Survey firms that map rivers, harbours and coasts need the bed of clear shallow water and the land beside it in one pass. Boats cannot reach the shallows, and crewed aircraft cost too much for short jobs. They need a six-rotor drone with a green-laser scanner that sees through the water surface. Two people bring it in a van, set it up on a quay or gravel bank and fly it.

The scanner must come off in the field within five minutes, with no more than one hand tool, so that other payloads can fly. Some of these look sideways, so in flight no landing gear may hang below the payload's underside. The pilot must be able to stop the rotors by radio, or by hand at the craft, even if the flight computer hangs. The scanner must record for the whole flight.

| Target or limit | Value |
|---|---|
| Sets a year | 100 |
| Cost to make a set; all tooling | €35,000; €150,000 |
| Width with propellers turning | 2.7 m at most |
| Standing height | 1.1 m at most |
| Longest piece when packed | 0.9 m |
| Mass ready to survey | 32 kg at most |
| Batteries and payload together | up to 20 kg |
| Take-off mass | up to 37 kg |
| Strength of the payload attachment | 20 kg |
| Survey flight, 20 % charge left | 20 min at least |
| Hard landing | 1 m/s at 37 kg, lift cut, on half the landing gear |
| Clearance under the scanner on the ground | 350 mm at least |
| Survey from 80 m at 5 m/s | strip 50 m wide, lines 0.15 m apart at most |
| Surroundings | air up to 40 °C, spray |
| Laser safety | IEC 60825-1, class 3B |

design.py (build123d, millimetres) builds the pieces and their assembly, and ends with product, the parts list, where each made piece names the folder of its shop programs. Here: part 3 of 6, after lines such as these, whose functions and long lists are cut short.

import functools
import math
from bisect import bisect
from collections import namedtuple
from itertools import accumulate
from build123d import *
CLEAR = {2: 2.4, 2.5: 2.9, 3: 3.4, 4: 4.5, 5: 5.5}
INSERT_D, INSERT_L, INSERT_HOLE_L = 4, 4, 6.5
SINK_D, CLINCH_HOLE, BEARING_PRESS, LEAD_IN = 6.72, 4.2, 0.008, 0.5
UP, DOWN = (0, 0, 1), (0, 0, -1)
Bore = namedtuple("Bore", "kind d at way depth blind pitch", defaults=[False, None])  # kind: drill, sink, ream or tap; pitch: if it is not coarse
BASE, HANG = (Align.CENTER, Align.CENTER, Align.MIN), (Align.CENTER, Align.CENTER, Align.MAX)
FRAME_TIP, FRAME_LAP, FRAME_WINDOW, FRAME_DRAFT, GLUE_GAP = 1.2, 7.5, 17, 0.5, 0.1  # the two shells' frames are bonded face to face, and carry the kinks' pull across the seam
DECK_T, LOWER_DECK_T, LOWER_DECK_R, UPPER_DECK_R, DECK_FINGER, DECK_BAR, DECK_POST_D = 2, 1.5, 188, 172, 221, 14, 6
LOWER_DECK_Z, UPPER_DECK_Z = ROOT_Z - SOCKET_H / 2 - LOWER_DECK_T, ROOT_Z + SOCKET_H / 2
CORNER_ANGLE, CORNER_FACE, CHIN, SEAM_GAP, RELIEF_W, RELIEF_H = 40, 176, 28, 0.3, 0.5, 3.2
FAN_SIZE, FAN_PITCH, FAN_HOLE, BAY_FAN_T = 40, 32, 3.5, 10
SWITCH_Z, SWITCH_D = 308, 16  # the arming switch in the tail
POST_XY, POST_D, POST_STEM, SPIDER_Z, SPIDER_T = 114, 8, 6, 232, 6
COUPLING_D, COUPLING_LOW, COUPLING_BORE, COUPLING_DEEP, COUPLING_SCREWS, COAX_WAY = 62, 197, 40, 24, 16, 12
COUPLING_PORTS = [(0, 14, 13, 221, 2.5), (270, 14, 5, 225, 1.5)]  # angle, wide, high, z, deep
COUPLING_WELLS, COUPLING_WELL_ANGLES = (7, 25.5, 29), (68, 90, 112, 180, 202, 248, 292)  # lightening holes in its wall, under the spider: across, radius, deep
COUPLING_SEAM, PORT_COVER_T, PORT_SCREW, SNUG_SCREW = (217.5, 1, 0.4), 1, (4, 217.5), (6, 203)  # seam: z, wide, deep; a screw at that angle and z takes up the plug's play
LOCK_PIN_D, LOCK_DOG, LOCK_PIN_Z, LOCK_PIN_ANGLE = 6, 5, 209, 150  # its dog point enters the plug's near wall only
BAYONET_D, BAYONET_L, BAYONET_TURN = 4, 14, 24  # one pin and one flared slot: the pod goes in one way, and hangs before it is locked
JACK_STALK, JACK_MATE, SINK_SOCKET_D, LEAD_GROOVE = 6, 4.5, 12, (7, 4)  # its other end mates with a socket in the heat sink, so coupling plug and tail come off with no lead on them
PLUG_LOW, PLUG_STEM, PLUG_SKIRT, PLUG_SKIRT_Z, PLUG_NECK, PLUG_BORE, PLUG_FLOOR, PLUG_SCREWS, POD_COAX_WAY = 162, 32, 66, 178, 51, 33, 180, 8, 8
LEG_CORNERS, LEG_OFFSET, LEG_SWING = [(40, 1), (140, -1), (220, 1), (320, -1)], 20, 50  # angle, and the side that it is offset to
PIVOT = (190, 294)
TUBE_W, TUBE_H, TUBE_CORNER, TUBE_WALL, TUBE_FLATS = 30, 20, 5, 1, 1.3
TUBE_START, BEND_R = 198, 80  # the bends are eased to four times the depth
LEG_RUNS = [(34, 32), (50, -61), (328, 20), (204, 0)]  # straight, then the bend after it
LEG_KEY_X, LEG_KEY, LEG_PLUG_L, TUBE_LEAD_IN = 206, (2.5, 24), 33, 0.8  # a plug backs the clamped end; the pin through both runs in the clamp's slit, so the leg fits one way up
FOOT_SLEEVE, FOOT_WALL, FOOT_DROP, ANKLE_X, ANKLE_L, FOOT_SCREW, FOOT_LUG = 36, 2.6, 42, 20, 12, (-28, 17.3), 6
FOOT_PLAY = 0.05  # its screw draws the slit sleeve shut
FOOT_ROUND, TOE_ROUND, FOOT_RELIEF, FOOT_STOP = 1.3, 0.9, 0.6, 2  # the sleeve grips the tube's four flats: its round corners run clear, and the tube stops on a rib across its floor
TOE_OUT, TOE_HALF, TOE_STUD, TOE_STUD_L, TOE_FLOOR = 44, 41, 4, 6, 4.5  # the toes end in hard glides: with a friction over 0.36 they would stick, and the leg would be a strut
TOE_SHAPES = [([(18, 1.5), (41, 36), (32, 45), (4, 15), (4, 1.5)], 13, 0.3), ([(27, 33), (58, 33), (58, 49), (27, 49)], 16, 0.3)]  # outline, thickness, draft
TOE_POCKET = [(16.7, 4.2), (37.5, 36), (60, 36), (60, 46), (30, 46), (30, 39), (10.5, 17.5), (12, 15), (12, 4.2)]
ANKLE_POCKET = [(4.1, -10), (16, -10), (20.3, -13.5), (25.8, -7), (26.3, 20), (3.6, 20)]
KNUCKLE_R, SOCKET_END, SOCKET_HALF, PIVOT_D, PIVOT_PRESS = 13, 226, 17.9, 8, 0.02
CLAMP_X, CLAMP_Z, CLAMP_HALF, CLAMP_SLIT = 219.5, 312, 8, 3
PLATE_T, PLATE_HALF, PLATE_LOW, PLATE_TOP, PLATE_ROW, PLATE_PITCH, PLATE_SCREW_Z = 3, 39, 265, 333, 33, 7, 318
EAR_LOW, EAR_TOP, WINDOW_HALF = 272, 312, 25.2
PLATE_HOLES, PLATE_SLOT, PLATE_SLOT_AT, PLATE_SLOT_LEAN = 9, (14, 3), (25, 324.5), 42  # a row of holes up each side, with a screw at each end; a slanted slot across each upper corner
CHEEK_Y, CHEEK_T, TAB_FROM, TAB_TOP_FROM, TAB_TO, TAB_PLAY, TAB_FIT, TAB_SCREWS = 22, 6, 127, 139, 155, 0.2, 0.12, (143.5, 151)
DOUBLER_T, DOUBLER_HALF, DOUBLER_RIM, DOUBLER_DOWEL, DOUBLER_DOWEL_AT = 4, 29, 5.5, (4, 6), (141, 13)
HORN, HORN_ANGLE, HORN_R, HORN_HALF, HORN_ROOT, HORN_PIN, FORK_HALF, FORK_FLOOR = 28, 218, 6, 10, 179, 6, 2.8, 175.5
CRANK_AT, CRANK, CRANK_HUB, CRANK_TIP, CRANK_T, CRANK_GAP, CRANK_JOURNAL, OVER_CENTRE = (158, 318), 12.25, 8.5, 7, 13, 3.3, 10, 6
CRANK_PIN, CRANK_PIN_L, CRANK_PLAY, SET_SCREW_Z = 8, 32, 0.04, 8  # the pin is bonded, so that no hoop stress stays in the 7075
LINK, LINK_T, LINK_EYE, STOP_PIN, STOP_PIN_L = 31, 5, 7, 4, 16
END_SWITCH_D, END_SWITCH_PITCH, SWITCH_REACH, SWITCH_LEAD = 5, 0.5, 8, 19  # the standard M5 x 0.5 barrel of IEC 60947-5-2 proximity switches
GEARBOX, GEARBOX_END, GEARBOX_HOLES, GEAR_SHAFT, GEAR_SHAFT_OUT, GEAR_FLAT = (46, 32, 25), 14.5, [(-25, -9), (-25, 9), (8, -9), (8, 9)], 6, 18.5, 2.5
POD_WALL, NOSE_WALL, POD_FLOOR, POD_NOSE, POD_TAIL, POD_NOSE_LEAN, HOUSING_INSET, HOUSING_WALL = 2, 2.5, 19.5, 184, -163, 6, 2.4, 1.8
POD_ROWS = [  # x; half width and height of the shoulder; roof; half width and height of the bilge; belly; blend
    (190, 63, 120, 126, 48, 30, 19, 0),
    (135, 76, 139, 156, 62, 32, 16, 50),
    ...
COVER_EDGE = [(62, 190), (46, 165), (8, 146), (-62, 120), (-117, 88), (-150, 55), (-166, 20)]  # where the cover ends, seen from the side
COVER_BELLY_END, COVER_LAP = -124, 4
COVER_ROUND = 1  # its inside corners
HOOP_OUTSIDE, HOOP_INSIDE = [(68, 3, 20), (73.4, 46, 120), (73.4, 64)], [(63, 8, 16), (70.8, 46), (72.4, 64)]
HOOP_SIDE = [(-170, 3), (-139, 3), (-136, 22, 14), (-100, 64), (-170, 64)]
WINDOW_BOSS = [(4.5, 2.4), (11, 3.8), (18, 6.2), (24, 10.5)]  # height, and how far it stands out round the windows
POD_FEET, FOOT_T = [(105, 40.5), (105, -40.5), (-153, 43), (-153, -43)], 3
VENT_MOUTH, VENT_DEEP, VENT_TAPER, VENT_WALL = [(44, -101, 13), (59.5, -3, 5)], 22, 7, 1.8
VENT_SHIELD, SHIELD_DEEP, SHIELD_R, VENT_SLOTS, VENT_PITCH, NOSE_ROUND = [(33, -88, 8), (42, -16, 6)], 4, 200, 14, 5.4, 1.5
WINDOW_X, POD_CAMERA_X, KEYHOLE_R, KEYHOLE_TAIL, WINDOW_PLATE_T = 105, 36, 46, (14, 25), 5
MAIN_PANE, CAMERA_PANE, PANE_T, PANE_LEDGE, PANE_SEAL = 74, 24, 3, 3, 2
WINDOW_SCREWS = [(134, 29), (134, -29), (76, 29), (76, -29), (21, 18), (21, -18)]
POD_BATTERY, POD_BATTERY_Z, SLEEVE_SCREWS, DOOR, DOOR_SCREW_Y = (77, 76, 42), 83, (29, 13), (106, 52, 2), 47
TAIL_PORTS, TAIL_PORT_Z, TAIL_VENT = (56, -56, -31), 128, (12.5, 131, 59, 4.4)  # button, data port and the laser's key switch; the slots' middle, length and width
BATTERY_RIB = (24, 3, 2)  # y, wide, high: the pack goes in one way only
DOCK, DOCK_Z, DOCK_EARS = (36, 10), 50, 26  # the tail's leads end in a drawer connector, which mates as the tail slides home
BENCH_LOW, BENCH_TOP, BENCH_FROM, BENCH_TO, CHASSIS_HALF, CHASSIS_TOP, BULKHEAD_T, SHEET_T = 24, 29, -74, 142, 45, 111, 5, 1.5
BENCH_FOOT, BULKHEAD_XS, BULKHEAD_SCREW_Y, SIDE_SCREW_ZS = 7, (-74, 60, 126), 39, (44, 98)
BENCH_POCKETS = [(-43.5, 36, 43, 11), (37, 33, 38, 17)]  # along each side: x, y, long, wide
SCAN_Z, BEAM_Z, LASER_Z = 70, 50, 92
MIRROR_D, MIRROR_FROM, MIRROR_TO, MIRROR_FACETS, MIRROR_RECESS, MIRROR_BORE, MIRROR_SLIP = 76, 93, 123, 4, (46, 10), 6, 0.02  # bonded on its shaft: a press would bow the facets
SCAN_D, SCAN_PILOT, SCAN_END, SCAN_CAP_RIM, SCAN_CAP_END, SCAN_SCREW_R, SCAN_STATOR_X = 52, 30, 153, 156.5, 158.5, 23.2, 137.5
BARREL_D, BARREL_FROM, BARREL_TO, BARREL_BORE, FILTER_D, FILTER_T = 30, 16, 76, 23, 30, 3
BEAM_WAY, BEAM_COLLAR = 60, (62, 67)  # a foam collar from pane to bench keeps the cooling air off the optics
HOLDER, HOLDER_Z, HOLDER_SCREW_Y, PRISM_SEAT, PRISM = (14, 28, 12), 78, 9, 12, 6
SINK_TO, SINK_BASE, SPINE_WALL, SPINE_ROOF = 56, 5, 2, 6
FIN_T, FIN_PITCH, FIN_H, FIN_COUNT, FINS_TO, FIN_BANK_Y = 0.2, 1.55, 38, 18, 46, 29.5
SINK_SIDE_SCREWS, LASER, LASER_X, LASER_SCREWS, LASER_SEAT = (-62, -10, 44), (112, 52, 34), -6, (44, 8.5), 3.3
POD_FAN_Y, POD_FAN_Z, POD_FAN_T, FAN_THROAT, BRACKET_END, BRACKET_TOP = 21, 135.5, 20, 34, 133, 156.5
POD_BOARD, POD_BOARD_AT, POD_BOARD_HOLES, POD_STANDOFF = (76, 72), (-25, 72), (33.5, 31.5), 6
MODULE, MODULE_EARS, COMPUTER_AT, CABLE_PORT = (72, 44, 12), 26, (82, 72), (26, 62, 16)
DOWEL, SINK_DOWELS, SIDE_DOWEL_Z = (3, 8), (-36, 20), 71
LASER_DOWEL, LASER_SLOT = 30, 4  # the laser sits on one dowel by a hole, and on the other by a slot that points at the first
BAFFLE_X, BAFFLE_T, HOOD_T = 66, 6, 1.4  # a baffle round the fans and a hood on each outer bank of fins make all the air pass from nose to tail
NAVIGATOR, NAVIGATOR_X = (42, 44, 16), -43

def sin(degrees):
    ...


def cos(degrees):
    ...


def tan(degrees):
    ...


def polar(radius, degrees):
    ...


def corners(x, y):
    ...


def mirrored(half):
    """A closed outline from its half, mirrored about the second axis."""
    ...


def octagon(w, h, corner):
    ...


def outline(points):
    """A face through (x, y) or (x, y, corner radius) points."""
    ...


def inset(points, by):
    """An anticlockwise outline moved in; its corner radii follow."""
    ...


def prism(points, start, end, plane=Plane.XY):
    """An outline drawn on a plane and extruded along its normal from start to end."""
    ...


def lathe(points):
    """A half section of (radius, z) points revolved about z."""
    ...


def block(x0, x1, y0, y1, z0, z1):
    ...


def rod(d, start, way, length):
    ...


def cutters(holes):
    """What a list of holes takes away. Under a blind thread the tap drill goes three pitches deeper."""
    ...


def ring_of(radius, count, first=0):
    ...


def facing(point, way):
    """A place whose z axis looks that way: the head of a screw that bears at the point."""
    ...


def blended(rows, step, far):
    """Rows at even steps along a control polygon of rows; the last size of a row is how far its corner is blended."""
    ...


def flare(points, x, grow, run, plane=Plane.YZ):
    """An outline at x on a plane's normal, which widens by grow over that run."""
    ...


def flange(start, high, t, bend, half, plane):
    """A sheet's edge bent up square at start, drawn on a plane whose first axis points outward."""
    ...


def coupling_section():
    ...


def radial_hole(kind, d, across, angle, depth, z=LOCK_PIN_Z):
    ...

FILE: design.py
def coupling_holes():
    wall = (COUPLING_D - COUPLING_BORE) / 2 + 0.3
    return [radial_hole("tap", LOCK_PIN_D, COUPLING_D, LOCK_PIN_ANGLE, wall), radial_hole("ream", BAYONET_D - PIVOT_PRESS, COUPLING_D, LOCK_PIN_ANGLE + 180, wall),
            *(Bore("tap", 4, (*p, SPIDER_Z), DOWN, 7, True) for p in corners(COUPLING_SCREWS, COUPLING_SCREWS)), radial_hole("tap", 3, COUPLING_D, SNUG_SCREW[0], wall, SNUG_SCREW[1]),
            *(Bore("tap", 2, (COUPLING_D / 2 - COUPLING_PORTS[0][4], s * PORT_SCREW[0], PORT_SCREW[1]), (-1, 0, 0), 4.5, True) for s in (1, -1)),
            *(Bore("drill", COUPLING_WELLS[0], (*polar(COUPLING_WELLS[1], a), SPIDER_Z), DOWN, COUPLING_WELLS[2], True) for a in COUPLING_WELL_ANGLES)]


def make_port_cover():
    """Lies flat: its x and y are the socket's y and z."""
    _, wide, high, z, _ = COUPLING_PORTS[0]
    with BuildPart() as cover:
        with BuildSketch():
            with Locations((0, z)):
                RectangleRounded(wide - 0.4, high - 0.4, 2.2)
            with Locations(*[(s * PORT_SCREW[0], PORT_SCREW[1]) for s in (1, -1)]):
                Circle(CLEAR[2] / 2, mode=Mode.SUBTRACT)
        extrude(amount=PORT_COVER_T)
    return cover.part


def make_coupling_socket():
    low, wide, deep = COUPLING_SEAM
    with BuildPart() as socket:
        add(lathe(coupling_section()))
        add(sleeve(COUPLING_D - 2 * deep, COUPLING_D + 2, low, low + wide), mode=Mode.SUBTRACT)
        for angle, wide, high, z, deep in COUPLING_PORTS:
            add(Rot(0, 0, angle) * prism([(y, z + h, 2.2) for y, h in corners(wide / 2, high / 2)], COUPLING_D / 2 - deep, COUPLING_D, Plane.YZ), mode=Mode.SUBTRACT)
        add(cutters(coupling_holes()), mode=Mode.SUBTRACT)
    return socket.part


def plug_section():
    r, top = COUPLING_BORE / 2 - 0.025, COUPLING_LOW + COUPLING_DEEP - 1
    return [(POD_COAX_WAY / 2, PLUG_LOW), (PLUG_STEM / 2, PLUG_LOW), (PLUG_STEM / 2, PLUG_SKIRT_Z), (PLUG_SKIRT / 2, PLUG_SKIRT_Z), (PLUG_SKIRT / 2, PLUG_SKIRT_Z + 3), (PLUG_NECK / 2, COUPLING_LOW - 4), (PLUG_NECK / 2, COUPLING_LOW),
            (r, COUPLING_LOW), (r, top - 1), (r - 1, top), (PLUG_BORE / 2, top), (PLUG_BORE / 2, PLUG_FLOOR), (POD_COAX_WAY / 2, PLUG_FLOOR)]

def plug_holes():
    return [radial_hole("ream", LOCK_DOG, COUPLING_BORE, LOCK_PIN_ANGLE, (COUPLING_BORE - PLUG_BORE) / 2 + 0.3), *(Bore("drill", CLEAR[4], (*p, PLUG_LOW), UP, PLUG_FLOOR - PLUG_LOW) for p in corners(PLUG_SCREWS, PLUG_SCREWS))]


def bayonet_slot():
    """The slot as seen along the radius at its middle, that radius' angle, and how far in it is cut."""
    r, z, top = BAYONET_D / 2 + 0.1, LOCK_PIN_Z - 0.05, COUPLING_LOW + COUPLING_DEEP + 3
    end = COUPLING_BORE / 2 * sin(BAYONET_TURN / 2) + r + 0.2
    gate = end - 2 * r - 1.2
    return [(-end, z - r, r - 0.05), (end, z - r, r - 0.05), (end, z + 5), (end + 5, top), (gate - 5, top), (gate, z + 5), (gate, z + r, 0.8), (-end, z + r, r - 0.05)], LOCK_PIN_ANGLE + 180 + BAYONET_TURN / 2, 12


def make_coupling_plug():
    slot, angle, floor = bayonet_slot()
    with BuildPart() as plug:
        add(lathe(plug_section()))
        add(Rot(0, 0, angle) * prism(slot, floor, COUPLING_BORE, Plane.YZ), mode=Mode.SUBTRACT)
        add(cutters(plug_holes()), mode=Mode.SUBTRACT)
    return plug.part


def make_lock_pin():
    """A thumb screw that stays in the socket; four turns draw its dog point out of the plug."""
    r, dog, wall = LOCK_PIN_D / 2, LOCK_DOG / 2 - 0.05, (COUPLING_D - COUPLING_BORE) / 2
    with BuildPart() as pin:
        add(lathe([(0, -wall - 4), (dog - 0.8, -wall - 4), (dog, -wall - 3), (dog, 0.5 - wall), (r, 0.5 - wall), (r, 0), (5, 0), (5, 3), (8, 3), (8, 8, 1), (0, 8)]))
    return pin.part


def leg_path():
    """The tube's centre line, and its far end as a place whose x runs on along it."""
    at, heading, edges = Vector(TUBE_START, 0, PIVOT[1]), 0, []
    way = lambda a: Vector(cos(a), 0, sin(a))
    for run, bend in LEG_RUNS:
        edges.append(Edge.make_line(at, at := at + way(heading) * run))
        if bend:
            chord = lambda part: at + way(heading + bend * part / 2) * 2 * BEND_R * abs(sin(bend * part / 2))
            edges.append(Edge.make_three_point_arc(at, chord(0.5), chord(1)))
            at, heading = chord(1), heading + bend
    return Wire(edges), Pos(at) * Rot(0, -heading, 0)


def tube_hollow():
    return octagon(TUBE_W - 2 * TUBE_WALL, TUBE_H - 2 * TUBE_FLATS, TUBE_CORNER - 1)


def make_leg_tube():
    with BuildPart() as tube:
        with BuildSketch(Plane.YZ.offset(TUBE_START)), Locations((0, PIVOT[1])):
            add(outline(octagon(TUBE_W, TUBE_H, TUBE_CORNER)))
            add(outline(tube_hollow()), mode=Mode.SUBTRACT)
        sweep(path=leg_path()[0])
        add(cutters(leg_tube_holes()), mode=Mode.SUBTRACT)
    return tube.part


def leg_tube_holes():
    return [Bore("ream", LEG_KEY[0] - PIVOT_PRESS, (LEG_KEY_X, 0, PIVOT[1] + TUBE_H / 2), DOWN, TUBE_H)]


def make_leg_plug():
    section, end = inset(tube_hollow(), GLUE_GAP), TUBE_START + LEG_PLUG_L - TUBE_LEAD_IN
    with BuildPart() as plug:
        add([prism(section, TUBE_START, end, Plane.YZ), flare(section, end, -TUBE_LEAD_IN, TUBE_LEAD_IN)])
        add([rod(7, (TUBE_START, s * 7, 0), (1, 0, 0), LEG_PLUG_L) for s in (1, -1)], mode=Mode.SUBTRACT)
        add(rod(LEG_KEY[0] + 0.3, (LEG_KEY_X, 0, -TUBE_H / 2), UP, TUBE_H), mode=Mode.SUBTRACT)
    return plug.part


def ankle():
    """Where the foot bends down. The foot is drawn from the tube's end, x on along the tube."""
    return Pos(ANKLE_X, 0, 0) * Rot(0, FOOT_DROP, 0)


def toe_loft(plan, side, *levels):
    """An outline on the toes' plane, carried up and down along z. levels: height over that plane, and draft."""
    rim = lambda high, draft: Wire.make_polygon([(ankle() * Pos(u, side * y)).position + Vector(0, 0, high / cos(FOOT_DROP)) for u, y in inset(plan, draft)])
    return Solid.make_loft([rim(*level) for level in levels], ruled=True)


def foot_holes():
    x, z = FOOT_SCREW
    return [Bore("drill", CLEAR[3], (x, FOOT_LUG, z), (0, -1, 0), 2 * FOOT_LUG), *(Bore("tap", TOE_STUD, tuple(spot.position), tuple(-Plane(spot).z_dir), TOE_FLOOR) for spot in toe_spots())]


def foot_sole(inside=0):
    return Plane(ankle() * Location(Plane.YZ)).offset(TOE_OUT - inside)


def foot_pockets():
    """The cores in the toes and the ankle, and the sleeve's slit; all open upward."""
    toes = [toe_loft(TOE_POCKET, s, (-4, 0.4), (14, 0)).split(foot_sole(TOE_FLOOR), Keep.BOTTOM) for s in (1, -1)]
    heel = prism(ANKLE_POCKET, -20, 20, Plane.XZ) & prism(mirrored([(11, -18), (11.2, -10), (14.6, -6.5), (15.1, 20)]), 0, 35, Plane.YZ)
    return [*(toe.fillet(TOE_ROUND, toe.edges()) for toe in toes), heel.fillet(FOOT_ROUND, heel.edges()), prism(mirrored([(0.7, 0), (1, 25)]), -FOOT_SLEEVE, -6, Plane.YZ)]


def foot_bore():
    bore = [(y, z, FOOT_ROUND + 0.1) for y, z in inset(octagon(TUBE_W, TUBE_H, TUBE_CORNER - FOOT_RELIEF), -FOOT_PLAY)]
    with BuildPart() as room:
        add(prism(bore, -FOOT_SLEEVE, FOOT_ROUND, Plane.YZ))
        fillet(room.faces().sort_by(Axis.X)[-1].edges(), FOOT_ROUND)
        add(block(0, FOOT_ROUND, -FOOT_STOP / 2, FOOT_STOP / 2, -TUBE_H, TUBE_H), mode=Mode.SUBTRACT)
        add(flare(bore, TUBE_LEAD_IN - FOOT_SLEEVE, TUBE_LEAD_IN, -TUBE_LEAD_IN))
    return room.part


def foot_blank():
    tube = octagon(TUBE_W, TUBE_H, TUBE_CORNER)
    half = inset(tube, -FOOT_WALL)[:4]
    outer, (lug_x, lug_z) = mirrored([*half[:2], (half[1][0] + 0.15, 0), *half[2:]]), FOOT_SCREW
    mitre = Plane(Pos(ANKLE_X, 0, 0) * Rot(0, FOOT_DROP / 2, 0) * Location(Plane.YZ))
    knee = Plane((ankle() * Pos(ANKLE_L, 0)).position, z_dir=(1, 0, 0.05))
    with BuildPart() as foot:
        add([prism(outer, -FOOT_SLEEVE, 40, Plane.YZ).split(mitre, Keep.BOTTOM), (ankle() * prism(outer, -20, ANKLE_L, Plane.YZ)).split(mitre, Keep.TOP).split(knee, Keep.BOTTOM)])
        add([toe_loft(plan, s, (-t / 2, draft), (0, 0), (t / 2, draft)).split(foot_sole(), Keep.BOTTOM) for s in (1, -1) for plan, t, draft in TOE_SHAPES])
        add(prism([(lug_x - 6.5, 11), (lug_x + 6.5, 11), (lug_x + 5, lug_z + 4.7, 3), (lug_x - 5, lug_z + 4.7, 3)], -FOOT_LUG, FOOT_LUG, Plane.XZ))  # the clamp lug's sides are seats, without draft
        add([foot_bore(), *foot_pockets()], mode=Mode.SUBTRACT)
    return foot.part


def make_leg_foot():
    with BuildPart() as foot:
        add(foot_blank())
        add(cutters(foot_holes()), mode=Mode.SUBTRACT)
    return foot.part


def toe_spots():
    return [ankle() * facing((TOE_OUT, s * TOE_HALF, 0), (1, 0, 0)) for s in (1, -1)]


def make_toe_bumper():
    with BuildPart() as bumper:
        add(lathe([(0, -TOE_STUD_L), (TOE_STUD / 2 - 0.3, -TOE_STUD_L), (TOE_STUD / 2, 0.3 - TOE_STUD_L), (TOE_STUD / 2, 0), (4.5, 0), (3.5, 5, 2.5), (0, 5)]))
    return bumper.part


def horn_pin(swing=0):
    x, z = polar(HORN, HORN_ANGLE - swing)
    return PIVOT[0] + x, PIVOT[1] + z


def crank_angles():
    """Where the crank points with the leg raised, and locked down."""
    toward = lambda p: math.degrees(math.atan2(p[1] - CRANK_AT[1], p[0] - CRANK_AT[0])) % 360
    far = math.dist(horn_pin(), CRANK_AT)
    return toward(horn_pin()) - math.degrees(math.acos((CRANK ** 2 + far ** 2 - LINK ** 2) / (2 * CRANK * far))), toward(horn_pin(LEG_SWING)) - 180 - OVER_CENTRE


def crank_pin(angle):
    x, z = polar(CRANK, angle)
    return CRANK_AT[0] + x, CRANK_AT[1] + z


def switch_spots():
    """Each trips at the edge of the steel crank pin, SWITCH_LEAD before its middle: one with the leg raised, one half way from dead centre to the stop."""
    raised, locked = crank_angles()
    return crank_pin(raised + SWITCH_LEAD), crank_pin(locked + OVER_CENTRE / 2 - SWITCH_LEAD)


def stop_spot():
    down = crank_angles()[1]
    (x, z), (dx, dz) = crank_pin(down), polar(CRANK_TIP + STOP_PIN / 2, down - 60)
    return x + dx, z + dz


def two_circles(a, ra, b, rb):
    """The face round two circles and their common tangents."""
    far = math.dist(a, b)
    with BuildSketch() as shape:
        with Locations(Location((*a, 0), math.degrees(math.atan2(b[1] - a[1], b[0] - a[0])))):
            lean = math.degrees(math.acos((ra - rb) / far))
            (x0, y0), (x1, y1) = polar(ra, lean), polar(rb, lean)
            add(Face(Wire([Edge.make_line((x0, -y0), (far + x1, -y1)), Edge.make_three_point_arc((far + x1, -y1), (far + rb, 0), (far + x1, y1)),
                           Edge.make_line((far + x1, y1), (x0, y0)), Edge.make_three_point_arc((x0, y0), (-ra, 0), (x0, -y0))])))
    return shape.sketch


def leg_socket_holes():
    across = lambda kind, d, p, y, depth: Bore(kind, d, (p[0], y, p[1]), (0, -1, 0), depth)
    return [across("ream", PIVOT_D - PIVOT_PRESS, PIVOT, SOCKET_HALF, 2 * SOCKET_HALF), across("ream", HORN_PIN - PIVOT_PRESS, horn_pin(), SOCKET_HALF, 2 * SOCKET_HALF),
            across("drill", CLEAR[4], (CLAMP_X, CLAMP_Z), CLAMP_HALF, CLAMP_HALF), Bore("tap", 4, (CLAMP_X, -CLAMP_HALF, CLAMP_Z), (0, 1, 0), CLAMP_HALF)]


def make_leg_socket():
    (x, z), neck = PIVOT, PIVOT[0] + KNUCKLE_R
    bore = [(y, z + h, 3.2) for y, h in octagon(TUBE_W + 0.1, TUBE_H + 0.1, TUBE_CORNER - 1.2)]
    with BuildPart() as socket:
        with BuildSketch(Plane.XZ):
            add(two_circles(PIVOT, KNUCKLE_R, horn_pin(), HORN_R))
            add(outline([(x, z - KNUCKLE_R), (neck, z - KNUCKLE_R), (neck, z + KNUCKLE_R), (x, z + KNUCKLE_R)]))
        extrude(amount=SOCKET_HALF, both=True)
        add(prism([(y, z + h) for y, h in octagon(2 * SOCKET_HALF, 2 * KNUCKLE_R, 6)], neck, SOCKET_END, Plane.YZ))
        lugs = mirrored([(CLAMP_HALF + 3.3, z + KNUCKLE_R - 1), (CLAMP_HALF + 3.3, z + KNUCKLE_R), (CLAMP_HALF, z + KNUCKLE_R, 3.2), (CLAMP_HALF, CLAMP_Z + 5.5)])
        add(prism(lugs, 2 * CLAMP_X - SOCKET_END, SOCKET_END, Plane.YZ))
        add([prism(bore, TUBE_START, SOCKET_END, Plane.YZ), flare(bore, SOCKET_END - TUBE_LEAD_IN, TUBE_LEAD_IN, TUBE_LEAD_IN)], mode=Mode.SUBTRACT)
        add([block(150, FORK_FLOOR, -FORK_HALF, FORK_HALF, 260, 320), *(block(150, HORN_ROOT, s * HORN_HALF, s * 20, 260, 320) for s in (1, -1))], mode=Mode.SUBTRACT)
        with BuildSketch(Plane.XY.offset(z)), Locations((SOCKET_END, 0)):
            SlotOverall(2 * (SOCKET_END - neck), CLAMP_SLIT)
        extrude(amount=30, mode=Mode.SUBTRACT)
        add(rod(8, (CLAMP_X, CLAMP_HALF, CLAMP_Z), (0, 1, 0), 10), mode=Mode.SUBTRACT)  # seat of the clamp screw
        add(cutters(leg_socket_holes()), mode=Mode.SUBTRACT)
    return socket.part


def cheek_holes(drive):
    """A cheek lies flat: its x and y are the leg's x and z. One carries the gearmotor and the stop, the other the switches."""
    through = lambda kind, d, p: Bore(kind, d, (*p, CHEEK_T / 2), DOWN, CHEEK_T)
    gearbox = [through("ream", STOP_PIN - PIVOT_PRESS, stop_spot()), *(through("drill", CLEAR[3], (CRANK_AT[0] + x, CRANK_AT[1] + z)) for x, z in GEARBOX_HOLES)]
    return [through("ream", PIVOT_D + 2, PIVOT), through("ream", CRANK_JOURNAL + 2, CRANK_AT), *(gearbox if drive else (through("tap", END_SWITCH_D, p)._replace(pitch=END_SWITCH_PITCH) for p in switch_spots())),
            *(Bore("tap", 3, (x, UPPER_DECK_Z, 0), (0, -1, 0), 9, True) for x in TAB_SCREWS), Bore("tap", 3, (CORNER_FACE, PLATE_SCREW_Z, 0), (-1, 0, 0), 6.5, True)]


def tab_ends():
    """The tab's three milled ends: x, the way that each looks, and the heights between which it runs."""
    under = LOWER_DECK_Z - DOUBLER_T - 1
    return [(TAB_TO, 1, under, UPPER_DECK_Z), (TAB_TOP_FROM, -1, UPPER_DECK_Z - DOUBLER_T - 1, UPPER_DECK_Z), (TAB_FROM, -1, under, LOWER_DECK_Z + LOWER_DECK_T)]


def cheek(drive):
    face, ((_, _, under, top), (_, _, neck, _), (_, _, _, waist)) = CORNER_FACE, tab_ends()
    tab = [(TAB_TO + 2, under), (TAB_TO, under), (TAB_TO, top, 1), (TAB_TOP_FROM, top, 1), (TAB_TOP_FROM, neck), (TAB_TOP_FROM - 1, neck), (TAB_FROM, waist)]
    back = [(TAB_FROM, 304, 5), (157, 293, 10)] if drive else [(TAB_FROM, under - 2), (143, 316, 20), (157, 293)]
    with BuildPart() as plate:
        add(prism([*tab, *back, (172, EAR_LOW, 3), (186, EAR_LOW, 4), (207, 292, 6), (198, 307, 6), (face + PLATE_T + 1, EAR_TOP, 3), (face, EAR_TOP), (face, 334, 1), (169, 334), (169, 341, 3)], -CHEEK_T / 2, CHEEK_T / 2))
        add(cutters(cheek_holes(drive)), mode=Mode.SUBTRACT)
    return plate.part


def make_drive_cheek():
    return cheek(True)


def make_switch_cheek():
    return cheek(False)


def plate_screw_spots():
    return [(s * PLATE_ROW, EAR_LOW + k * PLATE_PITCH) for k in (0, PLATE_HOLES - 1) for s in (1, -1)]


def make_leg_plate():
    """Lies flat: its x and y are the leg's y and z."""
    with BuildPart() as plate:
        with BuildSketch():
            add(outline(mirrored([(PLATE_HALF, PLATE_LOW, 2), (PLATE_HALF, PLATE_TOP, 2)])))
            add(outline(mirrored([(WINDOW_HALF, EAR_LOW - 0.2), (WINDOW_HALF, EAR_TOP + 0.2)])), mode=Mode.SUBTRACT)
            with Locations(*[(s * PLATE_ROW, EAR_LOW + k * PLATE_PITCH) for s in (1, -1) for k in range(PLATE_HOLES) if k != PLATE_HOLES - 2], *[(s * CHEEK_Y, PLATE_SCREW_Z) for s in (1, -1)]):
                Circle(CLEAR[3] / 2, mode=Mode.SUBTRACT)
            for s in (1, -1):
                with Locations((s * PLATE_SLOT_AT[0], PLATE_SLOT_AT[1])):
                    SlotOverall(*PLATE_SLOT, rotation=-s * PLATE_SLOT_LEAN, mode=Mode.SUBTRACT)
        extrude(amount=PLATE_T)
    return plate.part


def crank_section(web):
    """One of the crank's two like halves, as turned: z = 0 is the face that the link runs on."""
    shoulder, end = CRANK_T + CRANK_GAP - 1.1, CRANK_T + CRANK_GAP + CHEEK_T - 1.2
    r = CRANK_JOURNAL / 2 - 0.02
    return [(0, 0), (web, 0), (web, CRANK_T), (r + 1.5, CRANK_T), (r + 1.5, shoulder), (r, shoulder), (r, end - 0.4), (r - 0.4, end), (0, end)]


def crank_holes():
    return [Bore("ream", GEAR_SHAFT + 0.02, (0, 0, 0), UP, crank_section(1)[-1][1]), Bore("ream", CRANK_PIN + CRANK_PLAY, (CRANK, 0, 0), UP, CRANK_T),
            Bore("tap", 4, (-CRANK_HUB, 0, SET_SCREW_Z), (1, 0, 0), CRANK_HUB - 2)]


def make_leg_crank():
    with BuildPart() as crank:
        extrude(two_circles((0, 0), CRANK_HUB, (CRANK, 0), CRANK_TIP), amount=CRANK_T, dir=UP)
        add(lathe(crank_section(CRANK_HUB - 1)))
        add(cutters(crank_holes()), mode=Mode.SUBTRACT)
    return crank.part


def link_holes():
    return [Bore("ream", pin + 0.05, (x, 0, LINK_T / 2), DOWN, LINK_T) for x, pin in ((0, CRANK_PIN), (LINK, HORN_PIN))]


def make_leg_link():
    """Its small eye is flush with the horn, and leaves the damper's washer under it room to rise."""
    with BuildPart() as link:
        extrude(two_circles((0, 0), LINK_EYE, (LINK, 0), HORN_R), amount=LINK_T / 2, both=True)
        add(cutters(link_holes()), mode=Mode.SUBTRACT)
    return link.part


def make_gearmotor():
    """The mounting face lies on z = 0, the shaft points to +z and the motor lies at -x."""
    long, wide, high = GEARBOX
    with BuildPart() as unit:
        with Locations((GEARBOX_END - long / 2, 0, 0)):
            Box(long, wide, high, align=HANG)
        fillet(unit.edges().filter_by(Axis.Z), 3)
        add([rod(10, (0, 0, 0), UP, 0.8), *(rod(d, (GEARBOX_END - long, 0, -high / 2), (-1, 0, 0), reach) for d, reach in ((24.4, 31), (9.8, 33.4)))])
        add([block(GEARBOX_END - long - 39, GEARBOX_END - long - 31, y - 0.25, y + 0.25, -high / 2 - 1.4, -high / 2 + 1.4) for y in (8, -8)])
        add([rod(GEAR_SHAFT + 0.1, (0, 0, 1), DOWN, high + 1), *(rod(3, (x, y, 0), DOWN, 5) for x, y in GEARBOX_HOLES)], mode=Mode.SUBTRACT)
    return unit.part


def make_gearmotor_shaft():
    with BuildPart() as shaft:
        add(rod(GEAR_SHAFT, (0, 0, -GEARBOX[2]), UP, GEARBOX[2] + GEAR_SHAFT_OUT))
        add(block(-5, -GEAR_FLAT, -5, 5, GEAR_SHAFT_OUT - 15, GEAR_SHAFT_OUT), mode=Mode.SUBTRACT)
    return shaft.part


def make_end_switch():
    """z = 0 lies on the cheek's outer face; the barrel is screwed in to 1 from the crank pin's end."""
    with BuildPart() as switch:
        add([rod(END_SWITCH_D, (0, 0, 6), DOWN, 6 + SWITCH_REACH), prism(ring_of(4, 6), 0, 2.5)])
    return switch.part


@functools.cache
def pod_body(wall=0.0):
    """The pod's skin, or with a wall the room inside it."""
    sections = []
    for x, shoulder, high, roof, bilge, low, belly in blended(POD_ROWS, 24, lambda a, b: abs(a[0] - b[0])):
        shoulder, roof, bilge, belly, high, low = shoulder - wall, roof - wall, bilge - wall, belly + wall, high - 0.6 * wall, low + 0.4 * wall
        edges = []
        for s in (1, -1):
            at = lambda y, z: Vector(x, s * y, z)
            eave, flank = at(shoulder - 6, high + 0.25 * (roof - high) + 1), at(shoulder, high - 5)
            edges += [Edge.make_bezier(at(0, roof), at(0.62 * shoulder, roof), eave), Edge.make_bezier(eave, at(shoulder, high), flank),
                      Edge.make_bezier(flank, at(shoulder, (high + low) / 2), at(bilge, low)),
                      Edge.make_bezier(at(bilge, low), at(bilge - 3, belly + 2), at(bilge - 22, belly), at(0, belly))]
        sections.append(Wire(edges))
    return Solid.make_loft(sections)


def nose_plane():
    return Plane((POD_NOSE, 0, 124), (0, 1, 0), (cos(POD_NOSE_LEAN), 0, -sin(POD_NOSE_LEAN)))


def behind_cover(lap=0.0):
    edge = [(x + lap, z - lap) for x, z in COVER_EDGE]
    with BuildPart() as room:
        with BuildSketch(Plane.XZ):
            with BuildLine():
                Spline(*edge)
                Polyline(edge[-1], (edge[-1][0] + 4, -5), (-200, -5), (-200, edge[0][1]), edge[0])
            make_face()
        extrude(amount=100, both=True)
    return room.part


def keyhole(grow=0.0):
    """The outline round the scanner's and the camera's windows."""
    (x, half), r = KEYHOLE_TAIL, KEYHOLE_R + grow
    with BuildSketch() as shape:
        with Locations((WINDOW_X, 0)):
            Circle(r)
        add(outline([(x - grow, -half - grow, 10 + grow), (WINDOW_X, -half - grow), (WINDOW_X, half + grow), (x - grow, half + grow, 10 + grow)]))
        fillet(shape.vertices().sort_by(Axis.X).filter_by(lambda v: WINDOW_X - r < v.X < WINDOW_X), 14 - grow)
    return shape.sketch.face()


def vent_cup(grow=0.0, past=0.0):
    """The tapered recess in the nose."""
    rims = [nose_plane().offset(depth) * outline([(*p[:2], q[2]) for p, q in zip(inset(mirrored(VENT_MOUTH), -depth * VENT_TAPER / VENT_DEEP - grow), mirrored(VENT_MOUTH))]) for depth in (past, -VENT_DEEP - grow)]
    return Solid.make_loft([rim.outer_wire() for rim in rims], ruled=True)


def window_recess():
    """The boss is cored from below, round a collar for each pane and a pipe for each screw. All leans with the mould's slide."""
    seat, roof, top = FOOT_T + WINDOW_PLATE_T, POD_FLOOR - POD_WALL, POD_FLOOR + 1
    panes, groove = ((WINDOW_X, MAIN_PANE / 2), (POD_CAMERA_X, CAMERA_PANE / 2)), seat + 0.8 * PANE_SEAL
    level = lambda z: Pos((z - seat) * tan(POD_NOSE_LEAN), 0, z)
    cone = lambda at, *rims: Solid.make_loft([Pos(*at) * level(z) * Wire.make_circle(r) for r, z in rims], ruled=True)
    with BuildPart() as recess:
        add(Solid.make_loft([(level(z) * keyhole(grow)).outer_wire() for z, grow in ((0, 0.8), (roof, 0.4))]))
        add([cone((x, 0), (r + 1.6, seat), (r + 1.8, top)) for x, r in panes], mode=Mode.SUBTRACT)
        add([cone((x, 0), (r + 0.25, seat - 1), (r + 0.15, groove)) for x, r in panes])
        add([cone((x, 0), (r - PANE_SEAL, seat), (r - PANE_SEAL - 0.2, top)) for x, r in panes])
        fillet(recess.faces().filter_by(Plane.XY).sort_by_distance((WINDOW_X, KEYHOLE_R - 2, roof))[0].edges(), COVER_ROUND)
        add([cone(p, (3.6, seat), (3.8, top)) for p in WINDOW_SCREWS], mode=Mode.SUBTRACT)
        add([cone((x - 0.6, y), (2.4, seat - 1), (2.25, top)) for x, y in WINDOW_SCREWS])
    return recess.part


def cover_outside():
    """The cover before it is hollowed: skin, hoop and window boss, less the recesses in nose and belly."""
    with BuildPart() as outside:
        add(pod_body())
        add(prism(mirrored(HOOP_OUTSIDE), -180, -70, Plane.YZ) & prism(HOOP_SIDE, -90, 90, Plane.XZ))
        split(bisect_by=nose_plane(), keep=Keep.BOTTOM)
        fillet(outside.faces().filter_by(nose_plane()).sort_by(Axis.X)[-1].edges(), NOSE_ROUND)
        add(Solid.make_loft([(Pos(0, 0, z) * keyhole(grow)).outer_wire() for z, grow in WINDOW_BOSS]))
        add([window_recess(), vent_cup(0.1, 2) & Location(nose_plane()) * block(-90, 90, -120, 20, -NOSE_WALL - 0.5, 5)], mode=Mode.SUBTRACT)
    return outside.part


def cover_room():
    """What draws out of the cover toward the tail."""
    with BuildPart() as inside:
        add(pod_body(POD_WALL))
        split(bisect_by=nose_plane().offset(-NOSE_WALL), keep=Keep.BOTTOM)
        fillet(inside.faces().filter_by(nose_plane()).sort_by(Axis.X)[-1].edges(), COVER_ROUND)
        split(bisect_by=Plane.XY.offset(POD_FLOOR))
    return [inside.part.solid(), prism(mirrored(HOOP_INSIDE), -180, COVER_BELLY_END, Plane.YZ), behind_cover()]


def make_pod_cover():
    with BuildPart() as cover:
        add(cover_outside())
        add(cover_room(), mode=Mode.SUBTRACT)
    return cover.part


def sleeve_end():
    return POD_TAIL + POD_BATTERY[0] + 0.3


def sleeve_screw_spots():
    return [(y, POD_BATTERY_Z + z) for y, z in corners(*SLEEVE_SCREWS)]


def battery_rib(play):
    """The sleeve's rib, about the pack's origin, or with play the pack's groove."""
    (y, wide, high), floor = BATTERY_RIB, -POD_BATTERY[2] / 2
    return block(-play, POD_BATTERY[0] + 0.3, y - wide / 2 - play, y + wide / 2 + play, floor - 1, floor + high + play)


def dock_block(grow, start, end):
    return block(start, end, -DOCK[0] / 2 - grow, DOCK[0] / 2 + grow, DOCK_Z - DOCK[1] / 2 - grow, DOCK_Z + DOCK[1] / 2 + grow)


def make_tail_plug():
    with BuildPart() as plug:
        add([dock_block(0, sleeve_end() - 6, sleeve_end() + 3.5), dock_block(1.5, sleeve_end() - 1.5, sleeve_end()), dock_block(-2, sleeve_end(), BENCH_FROM - 3)])
        chamfer(plug.faces().sort_by(Axis.X)[-1].edges(), 1)
    return plug.part


def make_tail_socket():
    with BuildPart() as socket:
        add([dock_block(0, sleeve_end() + 4, BENCH_FROM), block(BENCH_FROM - 2, BENCH_FROM, -DOCK_EARS - 4, DOCK_EARS + 4, DOCK_Z - 4, DOCK_Z + 4)])
        add([dock_block(-1.9, sleeve_end(), BENCH_FROM - 2.5), *(rod(CLEAR[3], (BENCH_FROM, s * DOCK_EARS, DOCK_Z), (-1, 0, 0), 2) for s in (1, -1))], mode=Mode.SUBTRACT)
    return socket.part


def make_pod_rear_housing():
    side = [(POD_TAIL, 200), (POD_TAIL, 52, 30), (POD_TAIL + 16, 20), (100, 20), (100, 200)]
    bay = lambda grow: [(y, POD_BATTERY_Z + z, 4 + grow) for y, z in corners(POD_BATTERY[1] / 2 + grow, POD_BATTERY[2] / 2 + grow)]
    with BuildPart() as housing:
        add(pod_body(HOUSING_INSET) & prism(side, -90, 90, Plane.XZ))
        add(behind_cover(COVER_LAP) + block(-200, COVER_BELLY_END + COVER_LAP, -95, 95, 0, 90), mode=Mode.INTERSECT)
        add(pod_body(HOUSING_INSET + HOUSING_WALL) & prism(inset(side, HOUSING_WALL), -90, 90, Plane.XZ), mode=Mode.SUBTRACT)
        add(prism(bay(1.9), POD_TAIL + 1, sleeve_end() + 3, Plane.YZ))  # the battery's sleeve
        add([rod(9, (sleeve_end() + 1, y, z), (1, 0, 0), BENCH_FROM - sleeve_end() - 1) for y, z in sleeve_screw_spots()])
        add([rod(2 * INSERT_D, (POD_TAIL + 1, s * DOOR_SCREW_Y, POD_BATTERY_Z), (1, 0, 0), INSERT_HOLE_L - 1) for s in (1, -1)])
        add([prism(bay(0.3), POD_TAIL - 1, sleeve_end(), Plane.YZ), block(sleeve_end() - 1, sleeve_end() + 4, -15.1, 15.1, POD_BATTERY_Z - 5.1, POD_BATTERY_Z + 5.1)], mode=Mode.SUBTRACT)
        add([rod(d, (sleeve_end(), y, z), (1, 0, 0), deep) for y, z in sleeve_screw_spots() for d, deep in ((CLEAR[3], 15), (6.4, 2.7))], mode=Mode.SUBTRACT)
        add([*(rod(INSERT_D, (POD_TAIL - 1, s * DOOR_SCREW_Y, POD_BATTERY_Z), (1, 0, 0), 9) for s in (1, -1)), *(rod(SWITCH_D + 0.3, (POD_TAIL - 1, y, TAIL_PORT_Z), (1, 0, 0), 9) for y in TAIL_PORTS)], mode=Mode.SUBTRACT)
        add(Pos(POD_TAIL, 0, POD_BATTERY_Z) * battery_rib(0))
        add(dock_block(4, sleeve_end(), sleeve_end() + 3) + block(sleeve_end(), sleeve_end() + 3, -DOCK[0] / 2 - 4, DOCK[0] / 2 + 4, DOCK_Z, POD_BATTERY_Z - POD_BATTERY[2] / 2 - 1))
        add(dock_block(0.1, sleeve_end() - 1, sleeve_end() + 4), mode=Mode.SUBTRACT)
        with BuildSketch(Plane.YZ.offset(POD_TAIL - 1)), Locations(TAIL_VENT[:2]), GridLocations(0, 6, 1, 6):  # the cooling air leaves here
            SlotOverall(*TAIL_VENT[2:])
        extrude(amount=5, mode=Mode.SUBTRACT)
        add(rod(PLUG_STEM + 1, (0, 0, PLUG_LOW), UP, 25), mode=Mode.SUBTRACT)
    return housing.part


def make_battery_door():
    with BuildPart() as door:
        with BuildSketch():
            RectangleRounded(*DOOR[:2], 7)
            with Locations((DOOR_SCREW_Y, 0), (-DOOR_SCREW_Y, 0)):
                Circle(CLEAR[3] / 2, mode=Mode.SUBTRACT)
        extrude(amount=DOOR[2])
    return door.part


def make_pod_vent():
    shield, (low, high) = mirrored(VENT_SHIELD), VENT_MOUTH
    bowed = lambda wall: Location(nose_plane()) * Pos(0, 0, -SHIELD_DEEP - SHIELD_R) * Rot(0, 0, -90) * Rot(0, 90, 0) * Solid.make_cylinder(SHIELD_R - wall, 100)
    with BuildPart() as vent:
        add(vent_cup())
        add(vent_cup(-VENT_WALL, 1), mode=Mode.SUBTRACT)
        add(prism(shield, -VENT_DEEP + 1, 0, nose_plane()) & bowed(0))
        fillet(vent.faces().filter_by(GeomType.CYLINDER).sort_by(SortBy.AREA)[-1].edges(), NOSE_ROUND)
        add(prism(inset(shield, VENT_WALL), -VENT_DEEP - 1, 0, nose_plane()) & bowed(VENT_WALL), mode=Mode.SUBTRACT)
        for k in range(VENT_SLOTS):
            v = high[1] - 13 - k * VENT_PITCH
            half = low[0] + (high[0] - low[0]) * (v - low[1]) / (high[1] - low[1])
            add([Location(nose_plane()) * block(s * (half - 9.5), s * 70, v - 1.5, v + 1.5, -VENT_DEEP + 4, -6) for s in (1, -1)], mode=Mode.SUBTRACT)
    return vent.part


def window_plate_holes():
    return [Bore("sink", CLEAR[3], (*p, 0), UP, WINDOW_PLATE_T) for p in WINDOW_SCREWS]


def make_window_plate():
    with BuildPart() as plate:
        extrude(keyhole(), amount=WINDOW_PLATE_T, dir=UP)
        for x, d in ((WINDOW_X, MAIN_PANE), (POD_CAMERA_X, CAMERA_PANE)):
            with Locations((x, 0, WINDOW_PLATE_T)):
                CounterBoreHole(d / 2 - PANE_LEDGE, d / 2 + 0.1, PANE_T)
        add(cutters(window_plate_holes()), mode=Mode.SUBTRACT)
    return plate.part


def pane_seal(pane):
    with BuildPart() as seal:
        Torus(pane / 2 - PANE_SEAL / 2, PANE_SEAL / 2)
    return seal.part


def bulkhead_screw_spots():
    return [(x + BULKHEAD_T / 2, s * BULKHEAD_SCREW_Y) for x in BULKHEAD_XS for s in (1, -1)]

def bench_unit_screws():
    """Two for the camera, then two for the navigation unit."""
    return [(POD_CAMERA_X, 20), (POD_CAMERA_X, -20), (NAVIGATOR_X, NAVIGATOR[1] / 2 + 4), (NAVIGATOR_X, -NAVIGATOR[1] / 2 - 4)]


def bench_holes():
    t = BENCH_TOP - BENCH_LOW
    return [*(Bore("sink", CLEAR[3], (*p, 0), UP, t) for p in bulkhead_screw_spots()), *(Bore("tap", 3, (*p, t), DOWN, t) for p in bench_unit_screws()),
            *(Bore("tap", 3, (*p, t), DOWN, BENCH_TOP - POD_FLOOR) for p in WINDOW_SCREWS)]


def make_optical_bench():
    t = BENCH_TOP - BENCH_LOW
    with BuildPart() as bench:
        add(prism([(x, s * CHASSIS_HALF, r) for x, s, r in ((BENCH_FROM - 2, -1, 3), (BENCH_TO, -1, 8), (BENCH_TO, 1, 8), (BENCH_FROM - 2, 1, 3))], 0, t))
        add([rod(BENCH_FOOT, (*p, 0), DOWN, BENCH_LOW - POD_FLOOR) for p in WINDOW_SCREWS])
        with BuildSketch() as ways:
            with Locations((WINDOW_X, 0)):
                Circle(BEAM_WAY / 2)
            split(bisect_by=Plane.YZ.offset(BULKHEAD_XS[2] - 2), keep=Keep.BOTTOM)
            fillet(ways.vertices().group_by(Axis.X)[-1], 5)
            with Locations((POD_CAMERA_X, 0)):
                Circle(10)
        extrude(amount=t, mode=Mode.SUBTRACT)
        with BuildSketch(Plane.XY.offset(t)):
            with Locations((-2, 0)):
                RectangleRounded(32, 76, 6)
            with Locations((NAVIGATOR_X, 0)):
                RectangleRounded(NAVIGATOR[0] - 6, NAVIGATOR[1] - 6, 6)
            for x, y, long, wide in BENCH_POCKETS:
                with Locations((x, y), (x, -y)):
                    RectangleRounded(long, wide, 4.5)
        extrude(amount=1.5 - t, mode=Mode.SUBTRACT)
        add(cutters(bench_holes()), mode=Mode.SUBTRACT)
    return bench.part


def dowel_hole(at, way, depth=DOWEL[1], blind=True):
    return Bore("ream", DOWEL[0] - PIVOT_PRESS, at, way, depth, blind)


def bulkhead_holes(k):
    """A bulkhead lies flat: its x and y are the pod's y and z. k counts from the rear."""
    mid, face = BULKHEAD_T / 2, lambda kind, d, p: Bore(kind, d, (*p, BULKHEAD_T), DOWN, BULKHEAD_T)
    edges = [Bore("tap", 3, (s * BULKHEAD_SCREW_Y, BENCH_TOP, mid), (0, 1, 0), 7, True) for s in (1, -1)]
    edges += [Bore("tap", 3, (s * CHASSIS_HALF, z, mid), (-s, 0, 0), 7.5, True) for s in (1, -1) for z in SIDE_SCREW_ZS]
    edges += [Bore("tap", 3, (s * BULKHEAD_SCREW_Y, CHASSIS_TOP, mid), (0, -1, 0), 7.5, True) for s in (1, -1) if k]
    edges += [dowel_hole((s * CHASSIS_HALF, SIDE_DOWEL_Z, mid), (-s, 0, 0)) for s in (1, -1) if k < 2]
    return edges + [[face("tap", 3, p) for p in (*sleeve_screw_spots(), (DOCK_EARS, DOCK_Z), (-DOCK_EARS, DOCK_Z))],
                    [face("drill", 8, (0, LASER_Z)), *(face("tap", 3, (s * HOLDER_SCREW_Y, HOLDER_Z)) for s in (1, -1))],
                    [face("tap", 3, (y, SCAN_Z + z)) for y, z in ring_of(SCAN_SCREW_R, 4, 45)]][k]


def bulkhead(k):
    bores = [[], [(BARREL_D + 0.05, BEAM_Z)], [(SCAN_PILOT, SCAN_Z)]][k]
    pockets = [[(0, 46, 40, 22), (0, 83, 42, 42)], [(26, 72, 16, 58), (-26, 72, 16, 58)], [(35, 71, 12, 40), (-35, 71, 12, 40), (0, 100, 48, 14), (0, 40, 48, 14)]][k]
    with BuildPart() as plate:
        add(block(-CHASSIS_HALF, CHASSIS_HALF, BENCH_TOP, CHASSIS_TOP, 0, BULKHEAD_T))
        add([prism([(y + a, z + b, 4.5) for a, b in corners(w / 2, h / 2)], 1.5, BULKHEAD_T) for y, z, w, h in pockets] + [rod(d, (0, z, 0), UP, BULKHEAD_T) for d, z in bores], mode=Mode.SUBTRACT)
        add(cutters(bulkhead_holes(k)), mode=Mode.SUBTRACT)
    return plate.part


def make_rear_bulkhead():
    return bulkhead(0)


def make_receiver_bulkhead():
    return bulkhead(1)


def make_scanner_bulkhead():
    return bulkhead(2)


def side_screw_spots():
    return [*((x + BULKHEAD_T / 2, z) for x in BULKHEAD_XS for z in SIDE_SCREW_ZS), *((x, CHASSIS_TOP + SINK_BASE / 2) for x in SINK_SIDE_SCREWS)]


def side_dowel_spots():
    return [*((x + BULKHEAD_T / 2, SIDE_DOWEL_Z) for x in BULKHEAD_XS[:2]), *((x, CHASSIS_TOP + SINK_BASE / 2) for x in SINK_DOWELS)]


def side_plate_holes():
    return [Bore("ream", DOWEL[0] + 0.01, (*p, SHEET_T), DOWN, SHEET_T) for p in side_dowel_spots()]


def pod_board_spots():
    return [(POD_BOARD_AT[0] + x, POD_BOARD_AT[1] + z) for x, z in corners(*POD_BOARD_HOLES)]


def module_spots():
    return [(COMPUTER_AT[0], COMPUTER_AT[1] + s * MODULE_EARS) for s in (1, -1)]


def make_side_plate():
    """Lies flat: its x and y are the pod's x and z."""
    front, top = BULKHEAD_XS[2] + BULKHEAD_T + 2, CHASSIS_TOP + SINK_BASE + 2
    with BuildPart() as plate:
        with BuildSketch():
            add(outline([(BENCH_FROM - 2, BENCH_LOW + 2, 2), (front, BENCH_LOW + 2, 2), (front, CHASSIS_TOP, 2), (SINK_TO, CHASSIS_TOP, 2), (SINK_TO - 4, top, 2), (BENCH_FROM - 2, top, 2)]))
            with Locations(*side_screw_spots()):
                Circle(CLEAR[3] / 2, mode=Mode.SUBTRACT)
            with Locations(CABLE_PORT[:2]):
                Circle(CABLE_PORT[2] / 2, mode=Mode.SUBTRACT)
            with Locations(*pod_board_spots(), *module_spots()):
                Circle(CLINCH_HOLE / 2, mode=Mode.SUBTRACT)
        extrude(amount=SHEET_T)
        add(cutters(side_plate_holes()), mode=Mode.SUBTRACT)
    return plate.part


def sink_section():
    base, spine, (wide, deep) = CHASSIS_TOP + SINK_BASE, PLUG_STEM / 2, LEAD_GROOVE
    half = [(CHASSIS_HALF, CHASSIS_TOP), (CHASSIS_HALF, base), (spine, base), (spine, PLUG_LOW), (wide / 2, PLUG_LOW), (wide / 2, PLUG_LOW - deep)]
    return mirrored(half), mirrored([(spine - SPINE_WALL, base), (spine - SPINE_WALL, PLUG_LOW - SPINE_ROOF)])


def laser_screw_spots():
    return [(LASER_X + x, y) for x, y in corners(*LASER_SCREWS)]


def sink_holes():
    return [*(Bore("tap", 4, (*p, PLUG_LOW), DOWN, SPINE_ROOF) for p in corners(PLUG_SCREWS, PLUG_SCREWS)), Bore("drill", SINK_SOCKET_D, (0, 0, PLUG_LOW), DOWN, SPINE_ROOF),
            *(Bore("tap", 3, (*p, CHASSIS_TOP), UP, SINK_BASE) for p in laser_screw_spots()),
            *(Bore("tap", 3, (x, s * CHASSIS_HALF, CHASSIS_TOP + SINK_BASE / 2), (0, -s, 0), 7.5, True) for x in SINK_SIDE_SCREWS for s in (1, -1)),
            *(dowel_hole((x, s * CHASSIS_HALF, CHASSIS_TOP + SINK_BASE / 2), (0, -s, 0)) for x in SINK_DOWELS for s in (1, -1)),
            *(dowel_hole((LASER_X + s * LASER_DOWEL, 0, CHASSIS_TOP), UP, SINK_BASE, False) for s in (1, -1))]


def make_heat_sink():
    outside, inside = sink_section()
    with BuildPart() as sink:
        add(prism(outside, BENCH_FROM, SINK_TO, Plane.YZ))
        add([prism(inside, BENCH_FROM, SINK_TO, Plane.YZ), *cutters(sink_holes())], mode=Mode.SUBTRACT)
    return sink.part


def pod_fan_screw_spots():
    return [(s * POD_FAN_Y + k * FAN_PITCH / 2, POD_FAN_Z + s * k * FAN_PITCH / 2) for s in (1, -1) for k in (1, -1)]


def make_fan_bracket():
    """The lid of the scanner's bay, bent up to carry the fans."""
    start, high = SINK_TO + 2 * SHEET_T, BRACKET_TOP - CHASSIS_TOP
    with BuildPart() as bracket:
        add(block(start, BRACKET_END, -CHASSIS_HALF, CHASSIS_HALF, CHASSIS_TOP, CHASSIS_TOP + SHEET_T))
        add(Pos(0, 0, CHASSIS_TOP) * Rot(0, 0, 180) * flange(-start, high, SHEET_T, SHEET_T, CHASSIS_HALF, Plane.XZ))
        add([rod(FAN_THROAT, (SINK_TO - 1, s * POD_FAN_Y, POD_FAN_Z), (1, 0, 0), SHEET_T + 1.2) for s in (1, -1)], mode=Mode.SUBTRACT)
        add([*(rod(CLEAR[3], (*p, CHASSIS_TOP), UP, SHEET_T) for p in bulkhead_screw_spots()[2:]), *(rod(CLINCH_HOLE, (SINK_TO, y, z), (1, 0, 0), SHEET_T) for y, z in pod_fan_screw_spots())], mode=Mode.SUBTRACT)
    return bracket.part


def fin_pack_width():
    return (FIN_COUNT - 1) * FIN_PITCH


def make_fin_pack():
    """A strip folded to and fro: the walls' middles stand at x = 0, FIN_PITCH and so on, and it runs along y."""
    with BuildPart() as pack:
        with BuildSketch(Plane.XZ):
            with Locations((fin_pack_width() / 2, FIN_H / 2)):
                Rectangle(fin_pack_width() + FIN_T, FIN_H)
            with Locations(*[((k + 0.5) * FIN_PITCH, FIN_H / 2 + FIN_T * (-1) ** k) for k in range(FIN_COUNT - 1)]):
                Rectangle(FIN_PITCH - FIN_T, FIN_H, mode=Mode.SUBTRACT)
        extrude(amount=BENCH_FROM - FINS_TO)
    return pack.part


def make_fin_hood():
    """Lies on one bank of fins, about y = 0, and ends in a closed duct from the fins to the fans."""
    half, base = (fin_pack_width() + FIN_T) / 2, CHASSIS_TOP + SINK_BASE
    low, start = base + FIN_H, FINS_TO + GLUE_GAP
    roof = lambda up: [(start, low + up), (start + 4, BRACKET_TOP - HOOD_T + up), (SINK_TO, BRACKET_TOP - HOOD_T + up)]
    with BuildPart() as hood:
        add(prism([(BENCH_FROM, low), (start, low), (start, base), (SINK_TO, base), *roof(HOOD_T)[::-1], (BENCH_FROM, low + HOOD_T)], -half, half, Plane.XZ))
        add(prism([(start, base + HOOD_T), *roof(0), (SINK_TO, base + HOOD_T)], HOOD_T - half, half - HOOD_T, Plane.XZ), mode=Mode.SUBTRACT)
    return hood.part


def make_pod_baffle():
    """One half, lying flat: its x and y are the pod's y and z."""
    side, fans, (low, high) = CHASSIS_HALF + SHEET_T, POD_FAN_Y + FAN_SIZE / 2, (COMPUTER_AT[1] + s * MODULE[1] / 2 for s in (-1, 1))
    chassis = [(0, BENCH_LOW), (side, BENCH_LOW), (side, low), (side + MODULE[2], low), (side + MODULE[2], high), (side, high), (side, CHASSIS_TOP + SHEET_T), (fans, CHASSIS_TOP + SHEET_T),
               (fans, POD_FAN_Z + FAN_SIZE / 2), (0, POD_FAN_Z + FAN_SIZE / 2)]
    across = Plane.YZ.offset(BAFFLE_X + BAFFLE_T)
    with BuildPart() as baffle:
        extrude(across.to_local_coords(section(pod_body(POD_WALL), across, mode=Mode.PRIVATE).face()), amount=BAFFLE_T, dir=UP)
        add(block(0, 100, POD_FLOOR, 200, 0, BAFFLE_T), mode=Mode.INTERSECT)
        add(prism(chassis, 0, BAFFLE_T), mode=Mode.SUBTRACT)
    return baffle.part


def mirror_section():
    """The mirror before its facets are cut. Round pieces of the scanner are drawn along z, which is the pod's x."""
    recess, deep = MIRROR_RECESS
    apex = WINDOW_X - (SCAN_Z - BEAM_Z)
    tip = (MIRROR_FROM - apex) / cos(180 / MIRROR_FACETS) + 0.5
    return [(0, MIRROR_FROM), (tip, MIRROR_FROM), (MIRROR_D / 2, MIRROR_FROM + (MIRROR_D / 2 - tip) * cos(180 / MIRROR_FACETS)), (MIRROR_D / 2, MIRROR_TO), (recess / 2, MIRROR_TO), (recess / 2, MIRROR_TO - deep), (0, MIRROR_TO - deep)]


def mirror_holes():
    return [Bore("ream", MIRROR_BORE, (0, 0, MIRROR_TO - MIRROR_RECESS[1]), DOWN, MIRROR_TO - MIRROR_RECESS[1] - MIRROR_FROM)]


def facet_planes():
    return [Plane((*polar(SCAN_Z - BEAM_Z, a), WINDOW_X), z_dir=(*polar(1, a), -1)) for a in range(0, 360, 360 // MIRROR_FACETS)]
